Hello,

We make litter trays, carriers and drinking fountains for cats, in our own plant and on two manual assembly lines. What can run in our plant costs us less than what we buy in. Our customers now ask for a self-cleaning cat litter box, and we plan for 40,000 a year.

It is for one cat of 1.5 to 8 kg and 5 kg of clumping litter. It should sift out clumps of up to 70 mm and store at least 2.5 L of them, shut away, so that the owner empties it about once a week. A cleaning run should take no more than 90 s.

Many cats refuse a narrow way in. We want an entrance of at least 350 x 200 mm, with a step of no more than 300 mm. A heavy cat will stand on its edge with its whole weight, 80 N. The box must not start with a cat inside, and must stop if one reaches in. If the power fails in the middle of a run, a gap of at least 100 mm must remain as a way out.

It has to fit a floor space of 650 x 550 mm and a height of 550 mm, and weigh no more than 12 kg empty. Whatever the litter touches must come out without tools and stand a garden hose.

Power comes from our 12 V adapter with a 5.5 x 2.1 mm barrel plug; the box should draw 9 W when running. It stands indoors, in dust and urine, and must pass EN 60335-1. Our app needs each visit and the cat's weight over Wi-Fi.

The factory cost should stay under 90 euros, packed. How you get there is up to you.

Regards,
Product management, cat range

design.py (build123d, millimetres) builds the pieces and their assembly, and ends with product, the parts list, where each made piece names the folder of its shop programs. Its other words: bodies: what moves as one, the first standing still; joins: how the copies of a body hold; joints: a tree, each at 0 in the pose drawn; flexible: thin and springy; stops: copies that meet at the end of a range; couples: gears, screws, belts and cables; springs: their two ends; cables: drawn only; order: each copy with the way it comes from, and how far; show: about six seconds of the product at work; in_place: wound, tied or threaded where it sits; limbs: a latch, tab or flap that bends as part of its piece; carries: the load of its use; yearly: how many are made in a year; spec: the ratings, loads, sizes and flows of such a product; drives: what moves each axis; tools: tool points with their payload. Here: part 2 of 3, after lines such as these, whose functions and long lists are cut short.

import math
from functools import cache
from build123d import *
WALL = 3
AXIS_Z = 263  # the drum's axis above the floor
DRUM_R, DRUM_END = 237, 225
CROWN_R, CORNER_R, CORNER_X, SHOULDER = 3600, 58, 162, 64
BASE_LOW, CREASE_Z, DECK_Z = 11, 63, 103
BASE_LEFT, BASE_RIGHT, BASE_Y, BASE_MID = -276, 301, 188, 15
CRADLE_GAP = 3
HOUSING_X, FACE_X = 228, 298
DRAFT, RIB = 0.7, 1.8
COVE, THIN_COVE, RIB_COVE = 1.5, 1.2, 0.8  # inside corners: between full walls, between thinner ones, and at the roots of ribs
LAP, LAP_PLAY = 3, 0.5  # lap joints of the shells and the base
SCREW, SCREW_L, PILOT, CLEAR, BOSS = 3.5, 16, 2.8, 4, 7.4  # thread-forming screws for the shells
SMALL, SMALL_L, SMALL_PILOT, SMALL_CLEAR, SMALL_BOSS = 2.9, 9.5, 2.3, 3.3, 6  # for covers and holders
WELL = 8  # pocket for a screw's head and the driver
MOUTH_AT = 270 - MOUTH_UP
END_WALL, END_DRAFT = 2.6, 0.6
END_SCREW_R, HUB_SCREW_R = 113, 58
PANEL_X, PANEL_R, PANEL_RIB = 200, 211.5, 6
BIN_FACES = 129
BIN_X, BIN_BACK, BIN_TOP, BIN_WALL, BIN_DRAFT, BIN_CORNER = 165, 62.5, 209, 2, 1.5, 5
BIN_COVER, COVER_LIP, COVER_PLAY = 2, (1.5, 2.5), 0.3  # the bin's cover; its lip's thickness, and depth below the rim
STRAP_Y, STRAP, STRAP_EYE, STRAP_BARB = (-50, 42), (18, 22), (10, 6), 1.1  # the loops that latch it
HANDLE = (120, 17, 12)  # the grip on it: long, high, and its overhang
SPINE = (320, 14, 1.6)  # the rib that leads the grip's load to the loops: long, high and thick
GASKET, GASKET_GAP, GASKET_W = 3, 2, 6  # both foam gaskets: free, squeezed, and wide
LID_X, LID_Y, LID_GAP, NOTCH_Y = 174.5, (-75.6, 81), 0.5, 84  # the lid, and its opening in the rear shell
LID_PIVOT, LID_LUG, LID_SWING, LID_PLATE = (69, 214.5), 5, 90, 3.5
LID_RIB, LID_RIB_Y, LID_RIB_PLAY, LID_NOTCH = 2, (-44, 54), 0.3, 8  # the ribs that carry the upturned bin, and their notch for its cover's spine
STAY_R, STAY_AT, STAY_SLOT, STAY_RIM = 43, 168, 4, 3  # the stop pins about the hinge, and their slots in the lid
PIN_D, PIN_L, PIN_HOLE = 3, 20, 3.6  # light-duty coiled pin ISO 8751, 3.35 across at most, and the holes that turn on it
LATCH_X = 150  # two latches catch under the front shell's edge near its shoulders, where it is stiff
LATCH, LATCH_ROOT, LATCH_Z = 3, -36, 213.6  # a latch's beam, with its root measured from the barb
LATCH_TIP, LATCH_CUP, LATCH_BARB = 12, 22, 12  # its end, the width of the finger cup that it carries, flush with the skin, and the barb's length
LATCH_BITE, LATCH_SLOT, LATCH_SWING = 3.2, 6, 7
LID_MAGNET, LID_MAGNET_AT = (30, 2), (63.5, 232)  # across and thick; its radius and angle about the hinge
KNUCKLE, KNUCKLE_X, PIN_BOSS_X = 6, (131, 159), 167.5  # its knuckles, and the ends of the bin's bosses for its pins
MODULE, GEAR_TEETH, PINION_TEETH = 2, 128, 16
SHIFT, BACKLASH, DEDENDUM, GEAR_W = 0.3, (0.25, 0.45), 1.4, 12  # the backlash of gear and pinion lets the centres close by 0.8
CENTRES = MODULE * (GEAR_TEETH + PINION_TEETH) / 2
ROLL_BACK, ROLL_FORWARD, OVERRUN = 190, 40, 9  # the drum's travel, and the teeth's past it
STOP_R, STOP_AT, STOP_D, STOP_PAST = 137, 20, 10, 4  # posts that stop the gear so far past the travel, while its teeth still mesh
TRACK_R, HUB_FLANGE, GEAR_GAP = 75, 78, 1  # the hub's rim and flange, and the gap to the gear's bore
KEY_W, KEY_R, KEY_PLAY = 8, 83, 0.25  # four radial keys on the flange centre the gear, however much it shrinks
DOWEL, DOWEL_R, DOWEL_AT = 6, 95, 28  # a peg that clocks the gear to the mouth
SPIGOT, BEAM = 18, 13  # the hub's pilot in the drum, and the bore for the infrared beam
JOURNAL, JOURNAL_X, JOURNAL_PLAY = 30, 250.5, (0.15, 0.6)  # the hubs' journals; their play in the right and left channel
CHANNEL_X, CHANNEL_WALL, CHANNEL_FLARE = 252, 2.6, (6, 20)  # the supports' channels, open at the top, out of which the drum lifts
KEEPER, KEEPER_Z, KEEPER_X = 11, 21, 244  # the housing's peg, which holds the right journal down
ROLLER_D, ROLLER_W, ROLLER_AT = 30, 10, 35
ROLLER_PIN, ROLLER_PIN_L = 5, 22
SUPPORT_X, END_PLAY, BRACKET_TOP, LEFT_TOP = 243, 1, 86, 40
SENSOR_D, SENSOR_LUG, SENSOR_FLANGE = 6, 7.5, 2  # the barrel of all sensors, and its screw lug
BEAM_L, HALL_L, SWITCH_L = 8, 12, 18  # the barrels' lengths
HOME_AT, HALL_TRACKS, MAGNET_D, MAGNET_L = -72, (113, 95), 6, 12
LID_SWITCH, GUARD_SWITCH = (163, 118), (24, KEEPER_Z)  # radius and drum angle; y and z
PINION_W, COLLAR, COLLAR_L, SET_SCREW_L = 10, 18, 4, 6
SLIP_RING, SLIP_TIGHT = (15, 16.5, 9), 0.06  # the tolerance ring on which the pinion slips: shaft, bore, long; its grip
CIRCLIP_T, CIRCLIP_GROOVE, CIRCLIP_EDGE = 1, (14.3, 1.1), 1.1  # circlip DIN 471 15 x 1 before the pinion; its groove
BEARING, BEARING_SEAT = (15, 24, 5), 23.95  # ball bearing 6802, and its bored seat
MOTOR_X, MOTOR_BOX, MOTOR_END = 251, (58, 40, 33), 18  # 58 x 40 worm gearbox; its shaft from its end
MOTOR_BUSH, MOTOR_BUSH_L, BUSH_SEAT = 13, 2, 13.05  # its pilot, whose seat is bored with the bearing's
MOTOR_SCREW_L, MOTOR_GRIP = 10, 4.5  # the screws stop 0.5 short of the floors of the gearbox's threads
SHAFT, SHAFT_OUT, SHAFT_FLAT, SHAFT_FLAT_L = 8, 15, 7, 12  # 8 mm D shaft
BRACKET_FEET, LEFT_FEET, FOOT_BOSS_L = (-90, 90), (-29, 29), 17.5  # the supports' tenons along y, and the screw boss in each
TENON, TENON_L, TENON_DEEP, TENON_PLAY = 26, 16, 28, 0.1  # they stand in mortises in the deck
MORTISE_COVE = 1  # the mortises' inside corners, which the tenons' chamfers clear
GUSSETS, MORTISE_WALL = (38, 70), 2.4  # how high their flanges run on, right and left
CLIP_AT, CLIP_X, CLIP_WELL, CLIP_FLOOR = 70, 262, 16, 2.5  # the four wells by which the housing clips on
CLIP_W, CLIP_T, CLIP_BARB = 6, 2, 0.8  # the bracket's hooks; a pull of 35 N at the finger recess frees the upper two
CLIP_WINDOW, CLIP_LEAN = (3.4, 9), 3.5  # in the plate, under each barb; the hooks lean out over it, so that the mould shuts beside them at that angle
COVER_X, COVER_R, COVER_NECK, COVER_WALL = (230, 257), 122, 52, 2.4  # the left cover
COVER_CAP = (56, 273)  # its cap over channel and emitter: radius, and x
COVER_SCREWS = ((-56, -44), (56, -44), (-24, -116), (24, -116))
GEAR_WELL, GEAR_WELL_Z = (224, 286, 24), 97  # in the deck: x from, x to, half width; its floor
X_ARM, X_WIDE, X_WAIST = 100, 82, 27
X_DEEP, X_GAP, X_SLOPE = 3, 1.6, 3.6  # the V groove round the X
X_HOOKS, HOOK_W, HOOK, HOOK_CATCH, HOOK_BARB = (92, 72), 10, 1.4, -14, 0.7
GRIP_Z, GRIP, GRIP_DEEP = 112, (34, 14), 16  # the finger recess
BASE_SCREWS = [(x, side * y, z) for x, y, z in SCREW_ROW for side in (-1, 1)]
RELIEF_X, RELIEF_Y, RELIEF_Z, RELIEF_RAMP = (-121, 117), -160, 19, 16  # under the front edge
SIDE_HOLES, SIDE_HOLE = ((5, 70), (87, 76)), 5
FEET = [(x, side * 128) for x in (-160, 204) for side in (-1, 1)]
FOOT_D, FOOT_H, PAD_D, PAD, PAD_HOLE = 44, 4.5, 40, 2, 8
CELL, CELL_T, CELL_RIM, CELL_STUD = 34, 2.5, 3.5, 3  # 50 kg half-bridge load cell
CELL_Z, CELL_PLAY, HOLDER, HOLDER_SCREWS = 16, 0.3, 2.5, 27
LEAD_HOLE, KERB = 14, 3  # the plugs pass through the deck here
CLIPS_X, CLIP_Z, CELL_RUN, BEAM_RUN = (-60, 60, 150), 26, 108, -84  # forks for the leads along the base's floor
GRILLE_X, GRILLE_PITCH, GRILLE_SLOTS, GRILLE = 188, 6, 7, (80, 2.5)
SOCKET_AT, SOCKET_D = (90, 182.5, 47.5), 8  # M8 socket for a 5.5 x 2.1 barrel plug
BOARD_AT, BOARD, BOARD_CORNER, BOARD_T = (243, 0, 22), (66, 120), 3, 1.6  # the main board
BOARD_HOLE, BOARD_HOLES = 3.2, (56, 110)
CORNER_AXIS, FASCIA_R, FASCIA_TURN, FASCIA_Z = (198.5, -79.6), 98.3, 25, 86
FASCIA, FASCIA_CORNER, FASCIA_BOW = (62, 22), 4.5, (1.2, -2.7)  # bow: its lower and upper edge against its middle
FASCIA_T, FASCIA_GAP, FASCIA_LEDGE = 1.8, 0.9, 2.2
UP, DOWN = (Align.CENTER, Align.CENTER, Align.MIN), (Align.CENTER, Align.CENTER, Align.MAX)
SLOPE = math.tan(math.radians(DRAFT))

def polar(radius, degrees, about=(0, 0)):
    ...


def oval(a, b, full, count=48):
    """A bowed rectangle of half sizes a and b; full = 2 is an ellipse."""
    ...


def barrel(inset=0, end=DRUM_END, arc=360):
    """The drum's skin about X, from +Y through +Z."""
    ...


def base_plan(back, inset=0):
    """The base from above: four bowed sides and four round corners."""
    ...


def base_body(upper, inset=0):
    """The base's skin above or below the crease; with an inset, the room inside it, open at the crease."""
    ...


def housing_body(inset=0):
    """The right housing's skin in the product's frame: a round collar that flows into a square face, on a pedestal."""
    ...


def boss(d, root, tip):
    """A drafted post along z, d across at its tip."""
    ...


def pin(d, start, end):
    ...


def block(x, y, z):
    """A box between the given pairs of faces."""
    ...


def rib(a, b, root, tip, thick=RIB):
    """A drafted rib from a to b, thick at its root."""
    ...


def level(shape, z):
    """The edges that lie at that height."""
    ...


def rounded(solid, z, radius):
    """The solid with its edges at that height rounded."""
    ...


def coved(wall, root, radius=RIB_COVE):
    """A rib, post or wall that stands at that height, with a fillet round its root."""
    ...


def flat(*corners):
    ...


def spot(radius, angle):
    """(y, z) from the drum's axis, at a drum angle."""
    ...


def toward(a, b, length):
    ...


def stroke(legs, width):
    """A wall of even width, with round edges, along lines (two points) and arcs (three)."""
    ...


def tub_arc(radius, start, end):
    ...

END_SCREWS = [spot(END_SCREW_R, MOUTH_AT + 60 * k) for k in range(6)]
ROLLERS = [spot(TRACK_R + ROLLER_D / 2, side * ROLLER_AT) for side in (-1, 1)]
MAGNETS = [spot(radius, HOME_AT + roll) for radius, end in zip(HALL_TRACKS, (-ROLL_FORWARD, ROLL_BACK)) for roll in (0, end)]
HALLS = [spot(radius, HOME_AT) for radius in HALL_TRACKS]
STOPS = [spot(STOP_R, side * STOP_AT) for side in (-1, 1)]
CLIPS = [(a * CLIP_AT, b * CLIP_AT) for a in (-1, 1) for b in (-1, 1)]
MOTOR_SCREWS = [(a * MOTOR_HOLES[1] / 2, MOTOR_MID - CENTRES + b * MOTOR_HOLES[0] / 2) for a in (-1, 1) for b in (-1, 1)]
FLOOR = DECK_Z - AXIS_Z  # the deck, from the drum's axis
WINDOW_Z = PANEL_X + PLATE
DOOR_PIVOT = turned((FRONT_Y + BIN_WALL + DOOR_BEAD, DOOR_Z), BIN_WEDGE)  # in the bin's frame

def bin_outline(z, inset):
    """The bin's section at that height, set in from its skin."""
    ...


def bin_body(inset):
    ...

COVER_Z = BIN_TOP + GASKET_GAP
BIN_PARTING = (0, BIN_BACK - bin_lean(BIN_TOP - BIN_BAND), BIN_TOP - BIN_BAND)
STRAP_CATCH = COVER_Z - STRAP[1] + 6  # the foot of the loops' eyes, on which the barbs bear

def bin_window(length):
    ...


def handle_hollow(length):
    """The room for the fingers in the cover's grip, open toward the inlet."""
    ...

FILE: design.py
def make_waste_bin():
    """A tub of 5.3 L. Its flap and its cover shut it in the drum and on the way to the dustbin."""
    barb = [(BIN_X - 1, STRAP_CATCH), (BIN_X + STRAP_BARB, STRAP_CATCH), (BIN_X + STRAP_BARB, STRAP_CATCH + 1), (BIN_X - 1, STRAP_CATCH + 5.5)]
    with BuildPart() as tub:
        add(bin_body(0))
        split(bisect_by=Plane(BIN_PARTING, z_dir=(0, 1, SLOPE)), keep=Keep.BOTTOM)
        for side in (-1, 1):
            add(Plane.YZ * Pos(DOOR_PIVOT) * boss(PIN_D + 4, side * (KNUCKLE_X[1] - 1), side * PIN_BOSS_X))
            for y in STRAP_Y:
                extrude(flat(*[(side * x, y, z) for x, z in barb]), STRAP_EYE[0] / 2 - 0.5, both=True)
        add(bin_body(BIN_WALL), mode=Mode.SUBTRACT)
        add([bin_window(2 * BIN_WALL), Plane.YZ * Pos(DOOR_PIVOT) * pin(PIN_D, -DRUM_END, DRUM_END)], mode=Mode.SUBTRACT)
    return tub.part


def make_bin_cover():
    """A ribbed plate with a lip round the bin's rim, four loops that latch on its barbs, and a grip to draw it out by."""
    (lip, deep), (long, high, reach), top = COVER_LIP, HANDLE, COVER_Z + BIN_COVER
    with BuildPart() as cover:
        extrude(Pos(0, 0, BIN_TOP - deep) * bin_outline(BIN_TOP, -COVER_PLAY - lip), top - BIN_TOP + deep, (0, 0, 1), taper=DRAFT)
        extrude(Pos(0, 0, BIN_TOP - deep) * bin_outline(BIN_TOP, -COVER_PLAY), COVER_Z - BIN_TOP + deep, (0, 0, 1), taper=DRAFT, mode=Mode.SUBTRACT)
        fillet(level(cover, COVER_Z), BIN_COVER / 2)
        fillet(level(cover, top), BIN_COVER / 2 + lip)
        for side in (-1, 1):
            x = side * (BIN_X + COVER_PLAY + lip / 2)
            add([rib((x, y - STRAP[0] / 2), (x, y + STRAP[0] / 2), BIN_TOP - deep, COVER_Z - STRAP[1], lip) for y in STRAP_Y])
        with BuildSketch(Plane.YZ):
            with Locations(*[(y, STRAP_CATCH) for y in STRAP_Y]):
                Rectangle(*STRAP_EYE, align=(Align.CENTER, Align.MIN))
        extrude(amount=DRUM_END, both=True, mode=Mode.SUBTRACT)
        add([coved(rib((10 - LID_RIB_X, y), (LID_RIB_X - 10, y), top, top + 6, 1.4), top) for y in (20, 42)])
        add(coved(rib((-long / 2, (1.2 - reach) / 2), (long / 2, (1.2 - reach) / 2), top, top + high, reach + 1.2), top, BIN_COVER / 2))
        fillet(level(cover, top + high).sort_by(Axis.Y)[-1], THIN_COVE + BIN_COVER)
        add(coved(rib((-SPINE[0] / 2, 0), (SPINE[0] / 2, 0), top, top + SPINE[1], SPINE[2]), top))
        add(handle_hollow(2 * reach), mode=Mode.SUBTRACT)
    return cover.part


def make_cover_gasket():
    """Under the bin's cover; the rim squeezes it by a third."""
    with BuildPart() as gasket:
        with BuildSketch():
            add(bin_outline(BIN_TOP, 0))
            add(bin_outline(BIN_TOP, GASKET_W), mode=Mode.SUBTRACT)
        extrude(amount=GASKET)
    return gasket.part


STRIKE_R = DRUM_R - WALL - (LATCH_X + LATCH_BARB / 2) ** 2 / (2 * CROWN_R)  # the front shell's inner face, over a barb
LATCH_FACE = STRIKE_R * math.cos(math.radians(MOUTH_AT - BIN_FACES)) + LID_GAP
LATCH_Y, CUP_Y = LATCH_FACE + LATCH, LATCH_FACE + LATCH_CUP
LATCH_CATCH = math.sqrt(STRIKE_R ** 2 - (LATCH_FACE - LATCH_BITE) ** 2) - 0.3
LID_RIB_X = LATCH_X + LATCH_ROOT - LID_RIB
LID_SIDE = Plane((LID_X - LID_PLATE, 0, LID_PIVOT[1]), (0, 1, 0), (1, 0, SLOPE))  # the drafted inner face of its end plates
LID_MAGNET_YZ = polar(*LID_MAGNET_AT, LID_PIVOT)


def stay_arc(width):
    """A band along the stop pin's way through the lid; at that slot's width, its end meets the pin with the lid open."""
    end = STAY_AT + LID_SWING - math.degrees((STAY_SLOT - PIN_D) / 2 / STAY_R)
    return stroke([[polar(STAY_R, angle, LID_PIVOT) for angle in (STAY_AT - 1, (STAY_AT + end) / 2, end)]], width)


def lid_side():
    """The plate at each end of the lid: a flange, the hinge's lug, the quadrant of the stop, and a lobe that backs its slot; the right one holds the magnet."""
    (y, z), rim = LID_PIVOT, STAY_SLOT / 2 + STAY_RIM
    tip = polar(STAY_R, STAY_AT + LID_SWING, LID_PIVOT)
    with BuildPart() as side:
        with BuildSketch(Plane.YZ.offset(LID_X)):
            Polygon((-50, z - 2), (y, z - 2), (y, DRUM_R), (-50, DRUM_R), align=None)
            with Locations((y, z + 10)):
                SlotCenterToCenter(20, 2 * LID_LUG, rotation=90)
            add(stay_arc(2 * rim))
            web = [polar(STAY_R, angle, LID_PIVOT) for angle in range(STAY_AT, STAY_AT + LID_SWING, 30)]
            Polygon(*web, (tip[0] + rim - 1, tip[1] - 1), (BIN_BACK, z - 12), (y, z - 2), (y, z), align=None)
            (a, b), lobe = LID_MAGNET_YZ, LID_MAGNET[0] / 2 + STAY_RIM
            with Locations((a, b)):
                Circle(lobe)
            Polygon((a - lobe - 2, z), (a - lobe, b), (a + lobe, b), (a + lobe + 2, z), align=None)
        extrude(amount=-LID_PLATE - 0.3)
        split(bisect_by=LID_SIDE, keep=Keep.TOP)
    return side.part


def latch_cup(inset):
    """The finger cup's outline: it joins the beam's end, and lies beside its free length."""
    heel, slit, tip = LATCH_ROOT + 3.5 + inset, LATCH_Y + 2 + inset, LATCH_TIP - inset
    front = LATCH_Y if inset else LATCH_FACE
    return flat((-tip, front), (tip, front), (tip, CUP_Y - inset), (heel, CUP_Y - inset), (heel, slit), (-tip, slit))


def both_latches(shape):
    """A feature that is drawn about its barb, at the right latch and at the left."""
    right = Pos(LATCH_X, 0) * shape
    return [right, right.mirror(Plane.YZ)]


def make_bin_lid():
    """Nothing on it stands proud of the drum, so the cradle cannot work its latches."""
    beam, cover = LATCH_Y - LATCH / 2, COVER_Z + BIN_COVER + LID_RIB_PLAY
    notch = rib((-LID_X, 0), (LID_X, 0), cover, cover + SPINE[1], LID_NOTCH)
    with BuildPart() as lid:
        add(barrel())
        add(block((-LID_X, LID_X), LID_Y, (190, DRUM_R + 1)), mode=Mode.INTERSECT)
        add(barrel(WALL), mode=Mode.SUBTRACT)
        split(bisect_by=Plane(Rot(MOUTH_AT - BIN_FACES, 0, 0)).offset(-LID_GAP), keep=Keep.BOTTOM)
        add([plate & barrel(1) for plate in (lid_side(), lid_side().mirror(Plane.YZ))])
        fillet(lid.edges(Select.NEW).filter_by(lambda e: e.length > 90 and abs(e.center().X) < LID_X - 1), COVE)
        add([rib((LID_PLATE / 2 - LID_X, y), (LID_X - LID_PLATE / 2, y), DRUM_R, cover, LID_RIB) & barrel(1) for y in LID_RIB_Y])  # they keep the bin in
        fillet(lid.edges(Select.NEW).filter_by(lambda e: e.center().Z > cover + 1), RIB_COVE)
        # the latches: a flange along the edge, whose ends are springy beams with the finger cups; two ribs lead the bin's weight to the beams' roots
        add(rib((-LATCH_X, beam), (LATCH_X, beam), DRUM_R - 10, LATCH_Z, LATCH) & barrel(1))
        fillet(lid.edges(Select.NEW).filter_by(lambda e: e.length > 90 and e.center().Y > beam), COVE)
        add([(rib((side * LID_RIB_X, beam), (side * LID_RIB_X, LID_RIB_Y[1]), DRUM_R, LATCH_Z, LID_RIB) - notch) & barrel(1) for side in (-1, 1)])
        fillet(lid.edges(Select.NEW).filter_by(lambda e: e.length > 20), RIB_COVE)
        lug = extrude(Pos(0, 0, DRUM_R - 4) * latch_cup(0), DRUM_R - 4 - LATCH_Z, (0, 0, -1), taper=DRAFT, mode=Mode.PRIVATE)
        add([blank & barrel(1) for blank in both_latches(lug)])
        with BuildSketch(Plane.XY.offset(LATCH_Z - 1), mode=Mode.PRIVATE) as slot:  # it frees beam and cup
            Polygon((LATCH_ROOT, LATCH_Y), (0, LATCH_Y), (0, LATCH_FACE), (LATCH_ROOT - LID_RIB, LATCH_FACE), (LATCH_ROOT - 12, LID_Y[0] - 1),
                    (LATCH_TIP + 2, LID_Y[0] - 1), (LATCH_TIP + 2, CUP_Y + LATCH_SLOT), (LATCH_ROOT, CUP_Y + 2), align=None)
            add(latch_cup(0), mode=Mode.SUBTRACT)
        add(both_latches(extrude(slot.sketch, 30, mode=Mode.PRIVATE)), mode=Mode.SUBTRACT)
        cup = extrude(Pos(0, 0, DRUM_R - 4) * latch_cup(2), DRUM_R - 6.4 - LATCH_Z, (0, 0, -1), taper=DRAFT, mode=Mode.PRIVATE)
        add(both_latches(rounded(cup, LATCH_Z + 2.4, THIN_COVE)), mode=Mode.SUBTRACT)
        tip, land = LATCH_FACE - LATCH_BITE, LATCH_CATCH - 0.6
        barb = [(tip + land - LATCH_Z, LATCH_Z), (beam, LATCH_Z), (beam, LATCH_CATCH), (tip, LATCH_CATCH), (tip, land)]  # with a lead-in of 45 degrees
        add(both_latches(extrude(Plane.YZ * flat(*barb), LATCH_BARB / 2, both=True, mode=Mode.PRIVATE)))
        with BuildSketch(Plane.YZ.offset(LID_X), Plane.YZ.offset(-LID_X)):
            add(stay_arc(STAY_SLOT))
            with Locations(LID_PIVOT):
                Circle(PIN_HOLE / 2)
        extrude(amount=LID_PLATE + 0.3, both=True, mode=Mode.SUBTRACT)
        add(Plane.YZ * Pos(LID_MAGNET_YZ) * pin(LID_MAGNET[0] + 0.2, LID_X - LID_MAGNET[1], LID_X), mode=Mode.SUBTRACT)
    return lid.part


# ================================================================ Bearings and drive: x is the product's y, y its z, z along the drum's axis
HUB_L = SUPPORT_X - END_PLAY - DRUM_END
ROLLER_Z = SUPPORT_X - 1 - ROLLER_W


def make_hub():
    """z = 0 lies on the drum's end wall. The left hub rides on rollers by its rim, the right one on its journal."""
    lean, tip = (HUB_L - WALL) * SLOPE / 2, JOURNAL_X - DRUM_END
    with BuildPart() as hub:
        with BuildSketch():
            Circle(HUB_FLANGE)
            for turn in (45, 135):
                Rectangle(2 * KEY_R, KEY_W, rotation=turn)
        extrude(amount=WALL)
        chamfer(hub.edges().filter_by(GeomType.LINE).group_by(Axis.Z)[-1].filter_by(lambda e: e.length < KEY_W - 1), 0.8)
        rim = [(TRACK_R - WALL, WALL), (TRACK_R + lean, WALL), (TRACK_R - lean, HUB_L - 1), (TRACK_R - lean - 1, HUB_L), (TRACK_R - WALL + 2 * lean, HUB_L)]
        revolve(flat(*[(r, 0, z) for r, z in rim]), Axis.Z)
        add([boss(JOURNAL, WALL, tip), boss(SPIGOT - 0.3, 0, WINDOW_Z + 1.6 - DRUM_END)])
        chamfer(hub.edges().sort_by(Axis.Z)[-1], 1)
        add(boss(JOURNAL - 5.6, tip, WALL), mode=Mode.SUBTRACT)
        fillet(level(hub, WALL).filter_by(GeomType.CIRCLE).filter_by(lambda e: e.is_closed), THIN_COVE)
        add([coved(rib(polar(JOURNAL / 2 - 1, 22.5 + 45 * k), polar(TRACK_R - 2, 22.5 + 45 * k), WALL, HUB_L - 3), WALL) for k in range(8)])
        add(boss(BEAM - 0.4, WALL, -DRUM_END + PANEL_X), mode=Mode.SUBTRACT)
        with PolarLocations(HUB_SCREW_R, 4, 45):
            add(pin(CLEAR, 0, WALL), mode=Mode.SUBTRACT)
    return hub.part


def gear_outline(teeth, shift, backlash, kept, thinner=0):
    """Involute teeth of 20 degrees; tooth 0 lies on +x, and only those in kept are there."""
    pitch, angle = MODULE * teeth / 2, math.radians(20)
    base, root, tip = pitch * math.cos(angle), pitch + MODULE * (shift - DEDENDUM) - thinner, pitch + MODULE * (shift + 1) - thinner
    involute = lambda a: math.tan(a) - a
    thick = MODULE * (math.pi / 2 + 2 * shift * math.tan(angle)) - backlash - 2 * thinner
    half = lambda r: math.degrees(thick / (2 * pitch) + involute(angle) - involute(math.acos(min(base / r, 1))))
    start = max(base, root)
    radii, edges, kept = (start, (start + tip) / 2, tip), [], list(kept)
    for k, after in zip(kept, kept[1:] + [kept[0] + teeth]):
        at, next_at = 360 * k / teeth, 360 * after / teeth
        rise, fall = ([polar(r, at + side * half(r)) for r in radii] for side in (-1, 1))
        edges += [Edge.make_three_point_arc(*rise), Edge.make_line(rise[2], fall[2]), Edge.make_three_point_arc(*fall[::-1])]
        foot = root + 0.5 * (base > root)
        gap = [polar(foot, at + half(root)), polar(root, (at + next_at) / 2), polar(foot, next_at - half(root))]
        edges.append(Edge.make_three_point_arc(*gap))
        if base > root:  # radial flanks below the base circle
            edges += [Edge.make_line(fall[0], gap[0]), Edge.make_line(gap[2], polar(start, next_at - half(start)))]
    return Face(Wire(edges))


GEAR_PITCH = 360 / GEAR_TEETH
GEAR_ROOT = MODULE * (GEAR_TEETH / 2 - SHIFT - DEDENDUM)
SECTOR_R = STOP_R + 4  # the outside of the stop sector


def gear_teeth():
    """A drafted toothed body, true to size in the middle of the mesh; the gaps are open at both ends, so that dust falls through."""
    kept = range(-round((ROLL_FORWARD + OVERRUN) / GEAR_PITCH), round((ROLL_BACK + OVERRUN) / GEAR_PITCH) + 1)
    rows = [(z, (z - WALL - GEAR_W / 2) * SLOPE) for z in (0, WALL + GEAR_W)]
    return Solid.make_loft([(Pos(0, 0, z) * gear_outline(GEAR_TEETH, -SHIFT, BACKLASH[0], kept, lean)).outer_wire() for z, lean in rows], True)


def stop_sector(inset):
    """The raised stretch of the gear's rim, whose ends meet the posts."""
    reach = STOP_PAST + STOP_AT + math.degrees(math.asin((STOP_D / 2 + inset) / STOP_R))
    start, end, outer = ROLL_BACK + reach, 360 - ROLL_FORWARD - reach, SECTOR_R - inset
    with BuildSketch() as sector:
        with BuildLine():
            ThreePointArc(*tub_arc(outer, start, end))
            Line(spot(outer, end), spot(GEAR_ROOT - 2 + inset, end))
            ThreePointArc(*tub_arc(GEAR_ROOT - 2 + inset, end, start))
            Line(spot(GEAR_ROOT - 2 + inset, start), spot(outer, start))
        make_face()
    return sector.sketch


def make_ring_gear():
    """z = 0 lies on the drum's end wall."""
    top, rim = WALL + GEAR_W, GEAR_ROOT - 2.4
    with BuildPart() as gear:
        add(gear_teeth().rotate(Axis.Z, GEAR_PITCH / 2 - 90))
        extrude(stop_sector(0), top, (0, 0, 1), taper=DRAFT)
        pocket = extrude(Pos(0, 0, top) * stop_sector(2.5), GEAR_W, (0, 0, -1), taper=DRAFT, mode=Mode.PRIVATE)
        add(rounded(pocket, WALL, THIN_COVE), mode=Mode.SUBTRACT)
        with BuildSketch(Plane.XZ):  # the room inside the rim, which blends into the web
            with BuildLine():
                Bezier((rim - COVE, WALL), (rim, WALL), (rim, WALL + COVE))
                Polyline((rim, WALL + COVE), (rim + 0.2, top), (0, top), (0, WALL), (rim - COVE, WALL))
            make_face()
        revolve(axis=Axis.Z, mode=Mode.SUBTRACT)
        with BuildSketch():
            Circle(HUB_FLANGE + GEAR_GAP)
            for turn in (45, 135):
                Rectangle(2 * (KEY_R + GEAR_GAP), KEY_W + KEY_PLAY, rotation=MOUTH_AT + turn)
        extrude(amount=WALL, mode=Mode.SUBTRACT)
        with Locations(*MAGNETS):
            add(coved(boss(MAGNET_D + 4, WALL, MAGNET_L + 1.8), WALL, THIN_COVE))
            add(pin(MAGNET_D + 0.2, 0, MAGNET_L + 0.2), mode=Mode.SUBTRACT)
        with Locations(*END_SCREWS):
            add(pin(CLEAR + 0.5, 0, WALL), mode=Mode.SUBTRACT)
        with Locations(spot(DOWEL_R, DOWEL_AT)):
            add(pin(DOWEL, -END_WALL, 0))
            chamfer(gear.edges().sort_by(Axis.Z)[0], 0.6)
            add(pin(DOWEL / 2, -0.6, WALL), mode=Mode.SUBTRACT)
    return gear.part


BEARING_Z = SHAFT_OUT - SHAFT_FLAT_L  # in the motor's frame
COLLAR_Z = BEARING_Z + BEARING[2]
PINION_Z = COLLAR_Z + COLLAR_L
GROOVE_Z = (PINION_Z + PINION_W, PINION_Z + PINION_W + CIRCLIP_GROOVE[1])
SHAFT_END = GROOVE_Z[1] + CIRCLIP_EDGE
SET_SCREW_Z = COLLAR_Z + COLLAR_L / 2
GROUND = BEARING[0] + 0.005  # the middle of k5


def shaft_bore():
    """For the 8 mm D shaft, 7 across its flat; its play takes up what the two bored seats are out of line."""
    with BuildSketch() as bore:
        Circle(SHAFT / 2 + 0.04)
        with Locations((SHAFT_FLAT - SHAFT / 2 + 0.04, 0)):
            Rectangle(SHAFT, SHAFT, align=(Align.MIN, Align.CENTER), mode=Mode.SUBTRACT)
    return bore.sketch


def shaft_blank(d):
    with BuildPart() as blank:
        add([pin(COLLAR, COLLAR_Z, PINION_Z), pin(d, BEARING_Z, SHAFT_END)])
        ends = blank.edges().filter_by(GeomType.CIRCLE).sort_by(Axis.Z)
        chamfer([ends[0], ends[-1]], 0.4 + (d - GROUND) / 2)
        extrude(shaft_bore(), SHAFT_END, (0, 0, 1), mode=Mode.SUBTRACT)
    return blank.part


def make_pinion_shaft():
    """In the motor's frame. It runs in a bearing, since the gearbox's shaft bears only 80 N of the teeth's 210."""
    with BuildPart() as shaft:
        add(shaft_blank(GROUND))
        add(pin(COLLAR, *GROOVE_Z) - pin(CIRCLIP_GROOVE[0], *GROOVE_Z), mode=Mode.SUBTRACT)  # the circlip keeps the slipping pinion against the collar
        add(Plane.YZ * Pos(0, SET_SCREW_Z) * pin(3, 0, COLLAR), mode=Mode.SUBTRACT)  # M3, on to the shaft's flat
    return shaft.part


def pinion_outline():
    return gear_outline(PINION_TEETH, SHIFT, BACKLASH[1], range(PINION_TEETH))


def make_pinion():
    """In the motor's frame. It slips on its ring at 25 N m on the drum, which spares the gearbox a cat's jump on to the sill."""
    with BuildPart() as pinion:
        extrude(Pos(0, 0, PINION_Z) * pinion_outline(), PINION_W, (0, 0, 1))
        add(pin(SLIP_RING[1], PINION_Z, PINION_Z + PINION_W), mode=Mode.SUBTRACT)
        chamfer(pinion.edges().filter_by(lambda e: e.is_closed).sort_by(Axis.Z)[0], 0.4)
    return pinion.part


def make_roller():
    lean = ROLLER_W * SLOPE / 2
    r, bore, web = ROLLER_D / 2, ROLLER_PIN / 2 + 0.1, (ROLLER_W - 2.4, ROLLER_W)
    with BuildPart() as roller:
        with BuildSketch(Plane.XZ):
            Polygon((bore + 0.4, 0), (bore + 2.2, 0), (bore + 2.4, web[0]), (r - 2.5, web[0]), (r - 2.3, 0), (r - lean, 0), (r + lean, web[1]),
                    (bore + 0.4, web[1]), (bore - lean / 2, web[1] - 0.4), (bore + lean, 0.4), align=None)
        revolve(axis=Axis.Z)
    return roller.part


PIN_HEAD = (8, 1.6)


def make_roller_pin():
    """The head's face at z = 0; the far end is knurled, and pressed into the support."""
    with BuildPart() as rivet:
        Cylinder(PIN_HEAD[0] / 2, PIN_HEAD[1], align=DOWN)
        Cylinder(ROLLER_PIN / 2, ROLLER_PIN_L, align=UP)
        chamfer(rivet.edges().sort_by(Axis.Z)[-1], 0.5)
        fillet(rivet.edges().sort_by(Axis.Z)[0], 0.5)
    return rivet.part


PIN_Z = ROLLER_Z - 0.3
SUPPORT_BACK, CHANNEL_BACK = SUPPORT_X + WALL, CHANNEL_X + WALL
RIB_TOP = SUPPORT_BACK + 7
FOOT_Y = FLOOR - TENON_DEEP  # the tenons' ends
# The sensors' flanges on the supports; the lid's switch reaches toward the drum, the other barrels end flush.
HALL_SEATS = [Pos(*point, SUPPORT_X + 0.3 + HALL_L) for point in HALLS]
BEAM_SEAT = Location((0, 0, CHANNEL_X + 0.3 + BEAM_L), -90)
GUARD_SEAT = Location((*GUARD_SWITCH, SUPPORT_X + 0.3 + SWITCH_L), -90)
LID_SEAT = Location((*spot(*LID_SWITCH), SUPPORT_BACK), LID_SWITCH[1])


def sensor_seat(seat, root):
    """The posts for a sensor's barrel and for the screw in its lug, and their holes."""
    high = root - seat.position.Z
    posts = [boss(SENSOR_D + 4, high, 0), Pos(0, SENSOR_LUG) * boss(SMALL_BOSS + 0.4, high, 0)]
    holes = [boss(SENSOR_D + 0.2, 0, high - WALL), Pos(0, SENSOR_LUG) * pin(SMALL_PILOT + 0.1, 0, max(high - WALL, 1 - SMALL_L))]
    return [seat * post for post in posts], [seat * hole for hole in holes]


def channel(grow, top, end, cove=0):
    """The way of a journal down a support, grown by so much; it flares toward the top."""
    (flare, run), r = CHANNEL_FLARE, JOURNAL / 2 + grow + (JOURNAL_X - SUPPORT_X) * SLOPE
    side = [(r, 0), (r, top - run), (r + flare, top), (r + flare, top + 5)]
    with BuildPart() as way:
        with BuildSketch(Plane.XY.offset(SUPPORT_X)):
            Circle(r)
            Polygon(*side, *[(-x, y) for x, y in side[::-1]], align=None)
        extrude(amount=end - SUPPORT_X, taper=DRAFT)
        if cove:
            fillet(level(way, end).filter_by(lambda e: e.center().Y < top + 4), cove)
    return way.part


def channel_mouth(top):
    """The slanted plane in which a channel's walls end."""
    return Plane((0, top, SUPPORT_BACK), (1, 0, 0), (0, 1, 0.5))


def web(a, b, top=RIB_TOP):
    """A rib on the back of a support."""
    return coved(rib(a, b, SUPPORT_BACK, top), SUPPORT_BACK)

def tenon_flange(x, side, gusset):
    """One side of a tenon, drafted like its mortise, which runs on above the deck as a gusset."""
    lean, half = TENON_DEEP * SLOPE, TENON_L / 2
    with BuildPart() as flange:
        ribs = [rib((x, FOOT_Y - 1), (x, FLOOR + gusset + 1), SUPPORT_BACK, SUPPORT_BACK + way * half, 2.4) for way in (-1, 1)]
        front = ribs[0].split(Plane.XY.offset(SUPPORT_X), Keep.BOTTOM)
        add([coved(front, SUPPORT_X, THIN_COVE), coved(ribs[1], SUPPORT_BACK, THIN_COVE)])
        add(block((x, x + side * 4), (FOOT_Y - 3, FLOOR + 0.3), (SUPPORT_BACK - half, SUPPORT_BACK + half)), mode=Mode.SUBTRACT)  # no fillet where it bears in its mortise
        add(ribs)
        with BuildSketch(Plane.YZ.offset(x)):
            edge = [(FOOT_Y, half - lean - 0.8), (FOOT_Y + 1.5, half - lean), (FLOOR, half), (FLOOR + gusset - 20, half), (FLOOR + gusset, 2)]
            Polygon(*[(y, SUPPORT_BACK - z) for y, z in edge], *[(y, SUPPORT_BACK + z) for y, z in edge[::-1]], align=None)
        extrude(amount=4, both=True, mode=Mode.INTERSECT)
        # chamfers along its outer edges and across its end
        for way in (-1, 1):
            split(bisect_by=Plane((x + side * 0.4, FLOOR, SUPPORT_BACK + way * half), z_dir=(side, -SLOPE, way)), keep=Keep.BOTTOM)
        add(Solid.extrude(flat(*[(x + side * a, FOOT_Y + b, SUPPORT_BACK - half) for a, b in ((0.3, 0), (2, 0), (2, 1.7))]), (0, 0, TENON_L)), mode=Mode.SUBTRACT)
    return flange.part


def support(outline, feet, top, play, gusset):
    """What both supports have: a plate with a channel for the journal, a seat for the beam's sensor, and two tenons with their screw bosses."""
    half = TENON / 2 - TENON_DEEP * SLOPE
    posts, holes = sensor_seat(BEAM_SEAT, CHANNEL_BACK)
    with BuildPart() as walls:
        outer = channel(play + CHANNEL_WALL, top, CHANNEL_BACK, THIN_COVE + CHANNEL_WALL)
        add(coved(outer.split(Plane.XY.offset(SUPPORT_BACK), Keep.TOP), SUPPORT_BACK, THIN_COVE))
        split(bisect_by=channel_mouth(top), keep=Keep.BOTTOM)
    with BuildPart() as plate:
        extrude(Pos(0, 0, SUPPORT_X) * outline, WALL, (0, 0, 1))
        add([walls.part, *posts])
        add([channel(play, top, CHANNEL_X, THIN_COVE), *holes], mode=Mode.SUBTRACT)
        for x in feet:
            add(block((x - half + 1.2, x + half - 1.2), (FOOT_Y, FLOOR + 1), (SUPPORT_X, SUPPORT_BACK)))
            add([tenon_flange(x + side * (half - 1.2), side, gusset) for side in (-1, 1)])
        with Locations(*[Location((x, FOOT_Y, SUPPORT_BACK), (-90, 0, 0)) for x in feet]):
            add(pin(BOSS, 0, FOOT_BOSS_L))
            add(pin(PILOT + 0.1, 0, FOOT_BOSS_L - 2.5), mode=Mode.SUBTRACT)
    return plate.part


def clip_face(z):
    """How far a hook's outer face stands out at that height, from its catch."""
    return (z - CLIP_X - CLIP_FLOOR) * math.tan(math.radians(CLIP_LEAN))


def clip_window(x, y, low, high):
    """The way for the steel that forms a hook's barb; it narrows all round from the plate's face."""
    way, (out, wide) = math.copysign(1, x), CLIP_WINDOW
    rows = [(z, clip_face(z), clip_face(z) - clip_face(SUPPORT_BACK)) for z in (low, high)]
    return Solid.make_loft([Wire.make_polygon([(x + way * a, y + b * (wide / 2 - k), z) for a, b in ((back, -1), (out - k, -1), (out - k, 1), (back, 1))]) for z, back, k in rows], True)


def clip_hook(x, y):
    """A hook whose barb, sloped both ways, catches on the floor of a well in the housing."""
    way, catch = math.copysign(1, x), CLIP_X + CLIP_FLOOR
    root = clip_face(SUPPORT_X)
    side = [(root, SUPPORT_X), (0, catch), (CLIP_BARB, catch + CLIP_BARB), (CLIP_BARB, catch + 1.4), (-0.8, catch + 4.5), (0.2 - CLIP_T, catch + 4.5), (root - CLIP_T, SUPPORT_X)]
    return Solid.make_loft([Wire.make_polygon([(x + way * a, y + end * (CLIP_W / 2 + (catch - z) * SLOPE), z) for a, z in side]) for end in (-1, 1)], True)


def make_drive_bracket():
    ear = spot(*LID_SWITCH)
    with BuildSketch() as outline:
        side = [(112, FLOOR + 0.3), (122, -36), (84, BRACKET_TOP)]
        Polygon(*side[:2], (ear[0] + 11, ear[1] - 6), (ear[0] + 4, BRACKET_TOP), *[(-x, y) for x, y in side[::-1]], align=None)
        fillet(outline.vertices().filter_by(lambda v: v.Y > FLOOR + 1), 8)
        with Locations((0, FLOOR)):
            Rectangle(2 * GEAR_WELL[2] - 1, 9)
    with BuildPart() as bracket:
        add(support(outline.sketch, BRACKET_FEET, BRACKET_TOP, JOURNAL_PLAY[0], GUSSETS[0]))
        edge = JOURNAL / 2 + 1.5
        for side in (-1, 1):
            foot, stop = BRACKET_FEET[1] - TENON / 2 + 1.5, STOPS[1]
            webs = [((foot, FLOOR + 4), (foot, BRACKET_TOP - 2)), ((foot + TENON - 3, FLOOR + 4), (foot + TENON - 3, -50)), ((edge, 0), (foot, 0)),
                    ((edge, 50), (foot, 50)), (polar(edge, -65), toward(stop, (0, 0), 3.5)), ((stop[0] + 3.5, stop[1]), (foot, stop[1]))]
            add([web((side * a[0], a[1]), (side * b[0], b[1])) for a, b in webs])
        add(web((BRACKET_FEET[1] - TENON / 2 + 1.5, 50), (ear[0] - 8, ear[1] - 16), RIB_TOP - 1))
        # hooks for the housing, and the ribs on which its wells stop
        for x, y in CLIPS:
            add(clip_window(x, y, SUPPORT_X, SUPPORT_BACK), mode=Mode.SUBTRACT)
            add([clip_hook(x, y), *[web((x - 8.5, y + side * 7), (x + 8.5, y + side * 7), CLIP_X) for side in (-1, 1)]])
        add(Pos(0, KEEPER_Z) * pin(KEEPER + 0.5, CHANNEL_X, CHANNEL_BACK), mode=Mode.SUBTRACT)
        for posts, holes in (sensor_seat(seat, SUPPORT_BACK) for seat in (*HALL_SEATS, GUARD_SEAT)):
            add(posts)
            add(holes, mode=Mode.SUBTRACT)
        with Locations(LID_SEAT):
            add(Pos(0, SENSOR_LUG) * boss(SMALL_BOSS, -WALL, -SMALL_L))
            add([pin(SENSOR_D + 0.2, 0, -WALL), Pos(0, SENSOR_LUG) * pin(SMALL_PILOT + 0.1, 0, -SMALL_L)], mode=Mode.SUBTRACT)
        with Locations(*STOPS):
            add(coved(boss(STOP_D - 0.1, SUPPORT_X, DRUM_END + 5), SUPPORT_X, THIN_COVE))
            add(boss(STOP_D - 5, SUPPORT_BACK, DRUM_END + 7.5), mode=Mode.SUBTRACT)
        # the seat of the gearmotor and the pinion's bearing, with counterbores on the gears' side
        head, shoulder = MOTOR_X - MOTOR_GRIP, MOTOR_X - BEARING_Z
        with Locations(*MOTOR_SCREWS):
            add(coved(boss(13, SUPPORT_BACK, MOTOR_X), SUPPORT_BACK))
        with Locations((0, -CENTRES)):
            add(coved(boss(BEARING[1] + 5.6, SUPPORT_BACK, MOTOR_X), SUPPORT_BACK))
            add([pin(BEARING_SEAT, SUPPORT_X, shoulder), pin(BEARING[1] - 2.6, shoulder, shoulder + 0.8), pin(BUSH_SEAT, SUPPORT_X, MOTOR_X)], mode=Mode.SUBTRACT)
            add(Solid.make_cone(BEARING[1] / 2 + 0.4, BEARING[1] / 2 - 0.1, 0.5, Plane.XY.offset(SUPPORT_X)), mode=Mode.SUBTRACT)
        with Locations(*MOTOR_SCREWS):
            add([pin(4.6, SUPPORT_X, MOTOR_X), pin(9, SUPPORT_X, head)], mode=Mode.SUBTRACT)
    return bracket.part


COVER_SEAT = COVER_X[1] - COVER_WALL - 3


def make_left_support():
    with BuildSketch() as outline:
        side = [(44, FLOOR + 0.3), (44, -110), (77, -68), (46, LEFT_TOP)]
        Polygon(*side, *[(-x, y) for x, y in side[::-1]], align=None)
        fillet(outline.vertices().filter_by(lambda v: v.Y > FLOOR + 1), 14)
    with BuildPart() as stand:
        add(support(outline.sketch, LEFT_FEET, LEFT_TOP, JOURNAL_PLAY[1], GUSSETS[1]))
        inner, outer = (LEFT_FEET[1] + side * (TENON / 2 - 1.5) for side in (-1, 1))
        for side in (-1, 1):
            roller = ROLLERS[1]
            webs = [((inner, FLOOR + 4), (inner, -2)), ((outer, FLOOR + 4), (outer, -108)), ((outer, -108), roller), (roller, polar(JOURNAL / 2 + 2, -35))]
            add([web((side * a[0], a[1]), (side * b[0], b[1])) for a, b in webs])
        with Locations(*ROLLERS):
            add([coved(boss(ROLLER_PIN + 5, SUPPORT_BACK, PIN_Z + ROLLER_PIN_L), SUPPORT_BACK), pin(ROLLER_PIN + 4.4, SUPPORT_X - 0.8, SUPPORT_X)])
            add(pin(ROLLER_PIN - 0.04, DRUM_END, SUPPORT_X + 20), mode=Mode.SUBTRACT)
        with Locations(*COVER_SCREWS):
            add(boss(SMALL_BOSS, SUPPORT_BACK, COVER_SEAT))
            add(pin(SMALL_PILOT + 0.1, SUPPORT_X, COVER_SEAT), mode=Mode.SUBTRACT)
    return stand.part


@cache
def cover_body(inset=0):
    """A round collar on a neck, with a cap in its middle."""
    (rim, face), (cap, end) = COVER_X, COVER_CAP
    with BuildPart() as body:
        with BuildSketch(Plane.XY.offset(rim)) as outline:
            Circle(COVER_R - inset)
            Rectangle(2 * (COVER_NECK - inset), 30 - FLOOR, align=(Align.CENTER, Align.MAX))
            fillet(outline.vertices().filter_by(lambda v: FLOOR < v.Y < -COVER_R / 2), 24 + inset)
        extrude(amount=face - inset - rim, taper=3)
        fillet(body.edges().group_by(Axis.Z)[-1].sort_by(Axis.Y)[1:], 4 - inset)
        add(Solid.make_cone(cap - inset, cap - inset - 2, end - face, Plane.XY.offset(face - inset)))
        fillet(body.edges().sort_by(Axis.Z)[-1], 5 - inset)
        fillet(level(body, face - inset).filter_by(lambda e: e.is_closed), THIN_COVE + inset)
        split(bisect_by=Plane.XZ.offset(-FLOOR), keep=Keep.BOTTOM)
    return body.part


def cover_slot():
    """The way out for the hub and its journal, when the drum is lifted."""
    side = [(TRACK_R + 3.5, COVER_X[0] - 1), (TRACK_R + 2.5, SUPPORT_X + 1), (JOURNAL / 2 + 3.5, SUPPORT_X + 1), (JOURNAL / 2 + 3, CHANNEL_X + 0.5)]
    return Solid.extrude(flat(*[(x, 0, z) for x, z in side], *[(-x, 0, z) for x, z in side[::-1]]), (0, COVER_R + 1, 0))


def make_left_cover():
    face = COVER_X[1]
    with BuildPart() as cover:
        add(cover_body())
        add([cover_body(COVER_WALL), cover_slot()], mode=Mode.SUBTRACT)
        with Locations(*COVER_SCREWS):
            add(coved(boss(SMALL_BOSS + 4, face - COVER_WALL, COVER_SEAT), face - COVER_WALL, THIN_COVE))
            add([pin(SMALL_BOSS + 0.4, COVER_SEAT + COVER_WALL, face), pin(SMALL_CLEAR, COVER_SEAT, face)], mode=Mode.SUBTRACT)
    return cover.part


# ================================================================ Right housing, in the product's frame
FACE = Plane((FACE_X, 0, AXIS_Z), (0, 1, 0), (1, 0, 0))
X_FLOOR = -X_DEEP - 2.5
HOOKS = [(a * X_HOOKS[0], b * X_HOOKS[1]) for a in (-1, 1) for b in (-1, 1)]


def x_outline(inset):
    with BuildSketch() as cross:
        for turn in (45, 135):
            SlotCenterToCenter(2 * X_ARM, X_WIDE - 2 * inset, rotation=turn)
        fillet(cross.vertices().sort_by_distance((0, 0, 0))[:4], X_WAIST + inset)
    return cross.face()


def grip(grow):
    """The finger recess; grown, the wall behind it."""
    rows = ((1, 0), (-GRIP_DEEP * 0.6, 1), (-GRIP_DEEP * 0.92 - grow * 0.7, 3), (-GRIP_DEEP - grow, 6))
    return Solid.make_loft([(Pos(0, GRIP_Z, z) * oval(GRIP[0] - k + grow, GRIP[1] - k + grow, 2.5, 24)).outer_wire() for z, k in rows])


def x_recess(grow=0):
    return Solid.make_loft([(Pos(0, 0, z) * x_outline(k - grow * 0.45)).outer_wire() for z, k in ((1, -X_SLOPE / X_DEEP), (-X_DEEP - grow, X_SLOPE + grow * 0.2))], True)


def make_right_housing():
    post, peg = CLIP_X - FACE_X, KEEPER_X - FACE_X
    with BuildPart() as room:
        add(housing_body(WALL))
        add([FACE * x_recess(2.5), FACE * grip(2.5)], mode=Mode.SUBTRACT)
        ceiling = room.faces().filter_by(Plane.YZ).sort_by(Axis.X)[-1]
        fillet([edge for wire in ceiling.inner_wires() for edge in wire.edges()], COVE)
    with BuildPart() as housing:
        add(housing_body())
        add(room.part, mode=Mode.SUBTRACT)
        add([FACE * rounded(x_recess(), -X_DEEP, THIN_COVE), FACE * grip(0)], mode=Mode.SUBTRACT)
        # wells for the bracket's hooks, the keeper with its magnet's pocket, hook slots and catches under the X cover
        with Locations(FACE.location):
            for x, y in CLIPS:
                way = math.copysign(1, x)
                add(Pos(x, y) * rounded(coved(boss(CLIP_WELL + 3.8, X_FLOOR, post), X_FLOOR, THIN_COVE), post, THIN_COVE))
                eye = block((x + way * 0.2, x - way * (CLIP_T + 1.2)), (y - CLIP_W / 2 - 0.3, y + CLIP_W / 2 + 0.3), (post, post + CLIP_FLOOR))
                add([Pos(x, y) * rounded(boss(CLIP_WELL, 0, post + CLIP_FLOOR), post + CLIP_FLOOR, THIN_COVE), eye], mode=Mode.SUBTRACT)
            with Locations((0, KEEPER_Z)):
                add([coved(boss(KEEPER, X_FLOOR, peg + 1.5), X_FLOOR, THIN_COVE), Solid.make_cone(KEEPER / 2 - 1, KEEPER / 2, 1.5, Plane.XY.offset(peg))])
                add(boss(MAGNET_D + 0.2, 0, peg + 2), mode=Mode.SUBTRACT)
            for x, y in HOOKS:
                way, ends = math.copysign(1, x), (y - HOOK_W / 2 - 0.3, y + HOOK_W / 2 + 0.3)
                add(rib(*((x + way * RIB / 2, end) for end in ends), X_FLOOR + 1, HOOK_CATCH))
                add(block((x, x - way * (HOOK + 2)), ends, (X_FLOOR, 0)), mode=Mode.SUBTRACT)
    return housing.part


def make_x_cover():
    """z = 0 is the housing's face."""
    edge = X_SLOPE + X_GAP
    with BuildPart() as cover:
        extrude(Pos(0, 0, -X_DEEP) * x_outline(edge), 0.8, (0, 0, 1))
        loft([Pos(0, 0, z) * x_outline(k) for z, k in ((0.8 - X_DEEP, edge), (0, edge + X_SLOPE))], ruled=True)
        for x, y in HOOKS:  # snap hooks
            way = math.copysign(1, x)
            ledge, tip = HOOK_CATCH - 0.25, HOOK_CATCH - 3.5
            side = [(-0.1, -X_DEEP), (-0.1, ledge), (HOOK_BARB, ledge), (HOOK_BARB, ledge - 0.5), (-0.4, tip), (0.1 - HOOK, tip), (-0.1 - HOOK, -X_DEEP)]
            loft([flat(*[(x + way * a, y + end * (HOOK_W / 2 + (z + X_DEEP) * SLOPE), z) for a, z in side]) for end in (-1, 1)], ruled=True)
    return cover.part


# ================================================================ Base, in the product's frame
PANEL_AT = polar(FASCIA_R, FASCIA_TURN - 90, CORNER_AXIS)
PANEL = Plane((*PANEL_AT, FASCIA_Z), (*polar(1, FASCIA_TURN), 0), (*polar(1, FASCIA_TURN - 90), 0))
EMITTER_HOLE, LEAD_HOLES = (-SUPPORT_BACK - 4, 0), [(SUPPORT_BACK + 22, side * 56) for side in (-1, 1)]
MORTISES = [(side * SUPPORT_BACK, y) for side, feet in ((1, BRACKET_FEET), (-1, LEFT_FEET)) for y in feet]
MORTISE_Z = DECK_Z - TENON_DEEP


def cradle(wall=0):
    """The hollow in which the drum turns, with drafted ends."""
    end = DRUM_END + CRADLE_GAP + wall
    with BuildPart() as hollow:
        add(Pos(0, 0, AXIS_Z) * barrel(-CRADLE_GAP - wall, end + 1))
        with BuildSketch(Plane.XZ):
            Polygon((2 - end, 0), (end - 2, 0), (end + 0.2, DECK_Z * 1.1), (-end - 0.2, DECK_Z * 1.1), align=None)
        extrude(amount=DRUM_R + 20, both=True, mode=Mode.INTERSECT)
    return hollow.part


def corner_skin(outer, inner):
    """A layer that follows the base's corner, between two depths under the button panel's face."""
    half = FASCIA[1] / 2
    arc = lambda depth: [(0, y, z - depth) for y, z in ((-half - 2, FASCIA_BOW[0] + 0.05), (0, 0), (half + 2, FASCIA_BOW[1] - 0.75))]
    a, b = arc(outer), arc(inner)
    side = Face(Wire([Edge.make_three_point_arc(*a), Edge.make_line(a[2], b[2]), Edge.make_three_point_arc(*b[::-1]), Edge.make_line(b[0], a[0])]))
    axis = Axis((0, 0, -FASCIA_R), (0, 1, 0))
    return Solid.revolve(side.rotate(axis, -25), 50, axis)


def face_height(x, y):
    """How far the panel's curved face stands out from its middle; negative where it lies behind."""
    low, high = FASCIA_BOW
    t = 2 * y / FASCIA[1]
    return -x ** 2 / (2 * FASCIA_R) + t * (high - low) / 2 + t * t * (high + low) / 2


def panel_window(grow, depth=0, start=-BASE_Y - 10):
    """A cut along y round the button panel's outline, as it lies at that depth; a slide draws that way."""
    x, y = FASCIA[0] / 2 + grow, FASCIA[1] / 2 + grow
    corners = [PANEL.from_local_coords((a * x, b * y, face_height(x, b * y) - depth - (a < 0) * 0.4)) for a, b in ((-1, -1), (1, -1), (1, 1), (-1, 1))]
    with BuildPart() as window:
        with BuildSketch(Plane.XZ.offset(-start)) as outline:
            Polygon([(p.X, p.Z) for p in corners], align=None)
            fillet(outline.vertices(), FASCIA_CORNER + grow)
        extrude(amount=start - PANEL_AT[1] - 28)
    return window.part


def mortise(grow, top, floor):
    """A drafted pocket for a tenon, grown by so much."""
    long = TENON_L + 2 * grow
    pocket = rib((-long / 2, 0), (long / 2, 0), top, floor, TENON + 2 * grow)
    return pocket.fillet(MORTISE_COVE + grow - TENON_PLAY, pocket.edges() - level(pocket, top))


def make_base_top():
    well_from, well_to, well_y = GEAR_WELL
    with BuildPart() as room:
        add(base_body(True, WALL))
        add(cradle(WALL), mode=Mode.SUBTRACT)
        fillet(room.edges().filter_by(lambda e: (e @ 0.5).Z > DECK_Z - WALL - 2.5), COVE)
    with BuildPart() as bosses:
        for x, y, z in BASE_SCREWS:
            with Locations((x, y)):
                add(boss(BOSS, DECK_Z - 1, z))
        for x, y in MORTISES:  # the mortises' walls, tied to the cradle by two ribs each
            add(Pos(x, y) * coved(mortise(MORTISE_WALL, DECK_Z - WALL, MORTISE_Z - 2.5), DECK_Z - WALL, THIN_COVE))
            add([rib((x, y + side * 10), (math.copysign(DRUM_END - 16, x), y + side * 10), DECK_Z - 1, MORTISE_Z + 2) for side in (-1, 1)])
        add(cradle(WALL / 2), mode=Mode.SUBTRACT)
    with BuildPart() as bowl:  # the cradle hangs down into the base bottom
        add(cradle(WALL))
        add(block((BASE_LEFT, BASE_RIGHT), (-BASE_Y, BASE_Y), (0, CREASE_Z)), mode=Mode.INTERSECT)
    with BuildPart() as recess:
        add(PANEL * corner_skin(-3, FASCIA_T))
        add(panel_window(FASCIA_GAP), mode=Mode.INTERSECT)
    with BuildPart() as top:
        add(base_body(True))
        add(room.part, mode=Mode.SUBTRACT)
        add(bowl.part)
        # a well for the pinion and the gearbox, which drains into the cradle
        sump = rib((well_from + 4, 0), (well_to + 2.5, 0), DECK_Z - WALL, GEAR_WELL_Z - 2.5, 2 * well_y + 5)
        add(rounded(coved(sump, DECK_Z - WALL, THIN_COVE), GEAR_WELL_Z - 2.5, THIN_COVE + 2.5))
        add([cradle(), rounded(rib((well_from, 0), (well_to, 0), DECK_Z, GEAR_WELL_Z, 2 * well_y), GEAR_WELL_Z, THIN_COVE)], mode=Mode.SUBTRACT)
        add(bosses.part)
        with BuildSketch(Plane.XY.offset(CREASE_Z)):  # rebate of the lap joint
            add(base_plan(0, (WALL - LAP_PLAY) / 2))
            add(base_plan(0, WALL + 1), mode=Mode.SUBTRACT)
        extrude(amount=LAP, mode=Mode.SUBTRACT)
        for x, y, z in BASE_SCREWS:
            with Locations((x, y)):
                add(boss(PILOT - 0.35, z, z + 18.8), mode=Mode.SUBTRACT)
        # holes for the leads, with kerbs that keep spills off the board
        with Locations(*LEAD_HOLES):
            add(boss(LEAD_HOLE + 3.6, DECK_Z, DECK_Z + KERB))
            add(boss(LEAD_HOLE, DECK_Z + KERB, DECK_Z - WALL), mode=Mode.SUBTRACT)
        # mortises for the supports, with a lead-in and a screw hole; a hole for the emitter's lead
        with Locations(*MORTISES):
            add([mortise(TENON_PLAY, DECK_Z, MORTISE_Z), pin(CLEAR + 0.5, MORTISE_Z - 3, MORTISE_Z)], mode=Mode.SUBTRACT)
        with BuildSketch(Plane.XY.offset(DECK_Z)):
            with Locations(*MORTISES):
                RectangleRounded(TENON_L + 1.4, TENON + 1.4, MORTISE_COVE + 0.6)
        extrude(amount=-1, taper=35, mode=Mode.SUBTRACT)
        with BuildSketch(Plane.XY.offset(DECK_Z)):
            with Locations(EMITTER_HOLE):
                RectangleRounded(7, 14, 2)
        extrude(amount=-WALL, mode=Mode.SUBTRACT)
        # recess and window for the button panel; two small holes on the right
        add([recess.part, panel_window(-FASCIA_LEDGE, FASCIA_T)], mode=Mode.SUBTRACT)
        add([Plane.YZ * Pos(hole) * pin(SIDE_HOLE, BASE_RIGHT - 12, BASE_RIGHT + 1) for hole in SIDE_HOLES], mode=Mode.SUBTRACT)
    return top.part


def relief(grow):
    (a, b), top = RELIEF_X, RELIEF_Z + grow
    rows = ((a - grow - 2, BASE_LOW - 1), (b + grow + 2, BASE_LOW - 1), (b + grow / 2 - RELIEF_RAMP, top), (a - grow / 2 + RELIEF_RAMP, top))
    step = Solid.make_loft([Wire.make_polygon([(x, y + (RELIEF_Z - z) * 0.2 * (y > -BASE_Y), z) for x, z in rows]) for y in (-BASE_Y - 10, RELIEF_Y + grow)], True)
    return step.fillet(COVE + grow, [level(step, top).sort_by(Axis.Y)[-1]])


CELL_TOP, CELL_LEAD = CELL_Z + CELL_T, 8
HOLDER_Z = BASE_LOW - HOLDER
HOLDER_POINTS = [(x + side * HOLDER_SCREWS, y) for x, y in FEET for side in (-1, 1)]
BOARD_SCREWS = [(BOARD_AT[0] + a * BOARD_HOLES[0] / 2, BOARD_AT[1] + b * BOARD_HOLES[1] / 2) for a in (-1, 1) for b in (-1, 1)]


def square(side, root, tip):
    return rib((-side / 2, 0), (side / 2, 0), root, tip, side)


def make_base_bottom():
    floor, (sx, sy, sz) = BASE_LOW + WALL, SOCKET_AT
    with BuildPart() as room:
        add(base_body(False, WALL))
        add(relief(WALL), mode=Mode.SUBTRACT)
        fillet(room.edges(Select.NEW), COVE)
        # ribs, forks for the leads, housings for the load cells, screw wells and the socket's seat
        add([rib((-240, side * 98), (200, side * 98), floor - 1, 32, 2) for side in (-1, 1)], mode=Mode.SUBTRACT)
        add([rib((x, -98), (x, 98), floor - 1, floor + 4.5, 2) for x in (-160, -80, 0, 80, 160)], mode=Mode.SUBTRACT)
        add(rib((-222, -98), (-222, 98), floor - 1, 31, 2), mode=Mode.SUBTRACT)
        for y, wide in ((CELL_RUN, 2.1), (-CELL_RUN, 2.1), (BEAM_RUN, 2.9)):
            with BuildPart(mode=Mode.PRIVATE) as fork:
                add(rib((0, y - 5), (0, y + 5), floor - 1, CLIP_Z + 3))
                add(rib((-2, y), (2, y), CLIP_Z + 3, CLIP_Z - 1.1, wide + 0.1), mode=Mode.SUBTRACT)
            add([Pos(x, 0) * fork.part for x in CLIPS_X], mode=Mode.SUBTRACT)
        with Locations(*FEET):
            add(coved(square(CELL + 6, floor, CELL_TOP + 3.4), floor, COVE), mode=Mode.SUBTRACT)
        with Locations(*HOLDER_POINTS, *BOARD_SCREWS):
            add(boss(SMALL_BOSS, floor - 1, BOARD_AT[2]), mode=Mode.SUBTRACT)
        add(rib((sx - 10, sy + 2), (sx + 10, sy + 2), floor, sz + 10, 10.6), mode=Mode.SUBTRACT)
    with BuildPart() as wells:
        for x, y, z in BASE_SCREWS:
            with Locations((x, y)):
                add(boss(WELL + 3.6, floor - 1, z))
        add(base_body(False, WALL / 2).fuse(block((BASE_LEFT, BASE_RIGHT), (-BASE_Y, BASE_Y), (40, DECK_Z))), mode=Mode.INTERSECT)
    with BuildPart() as bottom:
        add(base_body(False))
        add(room.part, mode=Mode.SUBTRACT)
        add(relief(0), mode=Mode.SUBTRACT)
        add(wells.part)
        with BuildSketch(Plane.XY.offset(CREASE_Z)):  # tongue of the lap joint
            add(base_plan(0, (WALL + LAP_PLAY) / 2))
            add(base_plan(0, WALL), mode=Mode.SUBTRACT)
        extrude(amount=LAP - 0.2)
        for x, y, z in BASE_SCREWS:
            with Locations((x, y)):
                add([boss(WELL - 0.4, BASE_LOW - 1, z - 2.5), pin(CLEAR, z - 3, z)], mode=Mode.SUBTRACT)
        with Locations(*FEET):  # the cell's rim bears on the ledge; the roof is its overload stop
            add([square(CELL + CELL_PLAY + 0.2, BASE_LOW, CELL_TOP), square(CELL - 2 * CELL_RIM, CELL_TOP, CELL_TOP + 0.8)], mode=Mode.SUBTRACT)
            add(Pos(CELL_LEAD, 0) * pin(9.5, CELL_TOP, CELL_TOP + 10), mode=Mode.SUBTRACT)
        with Locations(*HOLDER_POINTS):
            add(pin(SMALL_PILOT, BASE_LOW, BOARD_AT[2] - 1.5), mode=Mode.SUBTRACT)
        with Locations(*BOARD_SCREWS):
            add(pin(SMALL_PILOT, BASE_LOW + 2, BOARD_AT[2]), mode=Mode.SUBTRACT)
        with BuildSketch(Plane.XY.offset(BASE_LOW)):  # grille for the beeper
            with Locations((GRILLE_X, 0)):
                with GridLocations(GRILLE_PITCH, 1, GRILLE_SLOTS, 1):
                    SlotOverall(*GRILLE, rotation=90)
        extrude(amount=WALL, mode=Mode.SUBTRACT)
        with Locations(Location((sx, sy, sz), (-90, 0, 0))):
            add([pin(SOCKET_D + 0.3, -8, 0), pin(SOCKET_D + 5, 0, 8)], mode=Mode.SUBTRACT)
    return bottom.part


def make_cell_holder():
    """z as in the product; its collar clamps the cell's rim."""
    with BuildPart() as holder:
        with BuildSketch(Plane.XY.offset(HOLDER_Z)):
            RectangleRounded(CELL + 5, CELL + 5, 3)
            SlotCenterToCenter(2 * HOLDER_SCREWS, 10)
            Circle(9, mode=Mode.SUBTRACT)
            with GridLocations(2 * HOLDER_SCREWS, 1, 2, 1):
                Circle(SMALL_CLEAR / 2, mode=Mode.SUBTRACT)
        extrude(amount=HOLDER)
        add(square(CELL - 0.2, BASE_LOW, CELL_Z))
        add(rib((2 - CELL / 2, 0), (CELL / 2 - 2, 0), CELL_Z, BASE_LOW, CELL - 4), mode=Mode.SUBTRACT)
    return holder.part


FOOT_TOP = CELL_Z - CELL_STUD


def make_foot():
    """z as in the product; it is screwed to the stud in the cell's middle."""
    with BuildPart() as foot:
        add(boss(FOOT_D - 0.2, PAD + FOOT_H, PAD))
        add(boss(FOOT_D - 4, PAD + FOOT_H, PAD + 2.2), mode=Mode.SUBTRACT)
        add(boss(10.4, PAD + 1, FOOT_TOP))
        add([rib(polar(4, 60 * k), polar(FOOT_D / 2 - 1, 60 * k), PAD + 2, PAD + FOOT_H - 0.3, 1.4) for k in range(6)])
        add([boss(6.4, PAD, FOOT_TOP - 3), pin(3.3, PAD, FOOT_TOP)], mode=Mode.SUBTRACT)
    return foot.part


def make_foot_pad():
    with BuildPart() as pad:
        Cylinder(PAD_D / 2, PAD, align=UP)
        Cylinder(PAD_HOLE / 2, PAD, align=UP, mode=Mode.SUBTRACT)  # the driver reaches the foot's screw
    return pad.part


# ================================================================ Button panel
GUIDE_PEGS = [(-13.5, 6.2), (18.8, 6.2)]
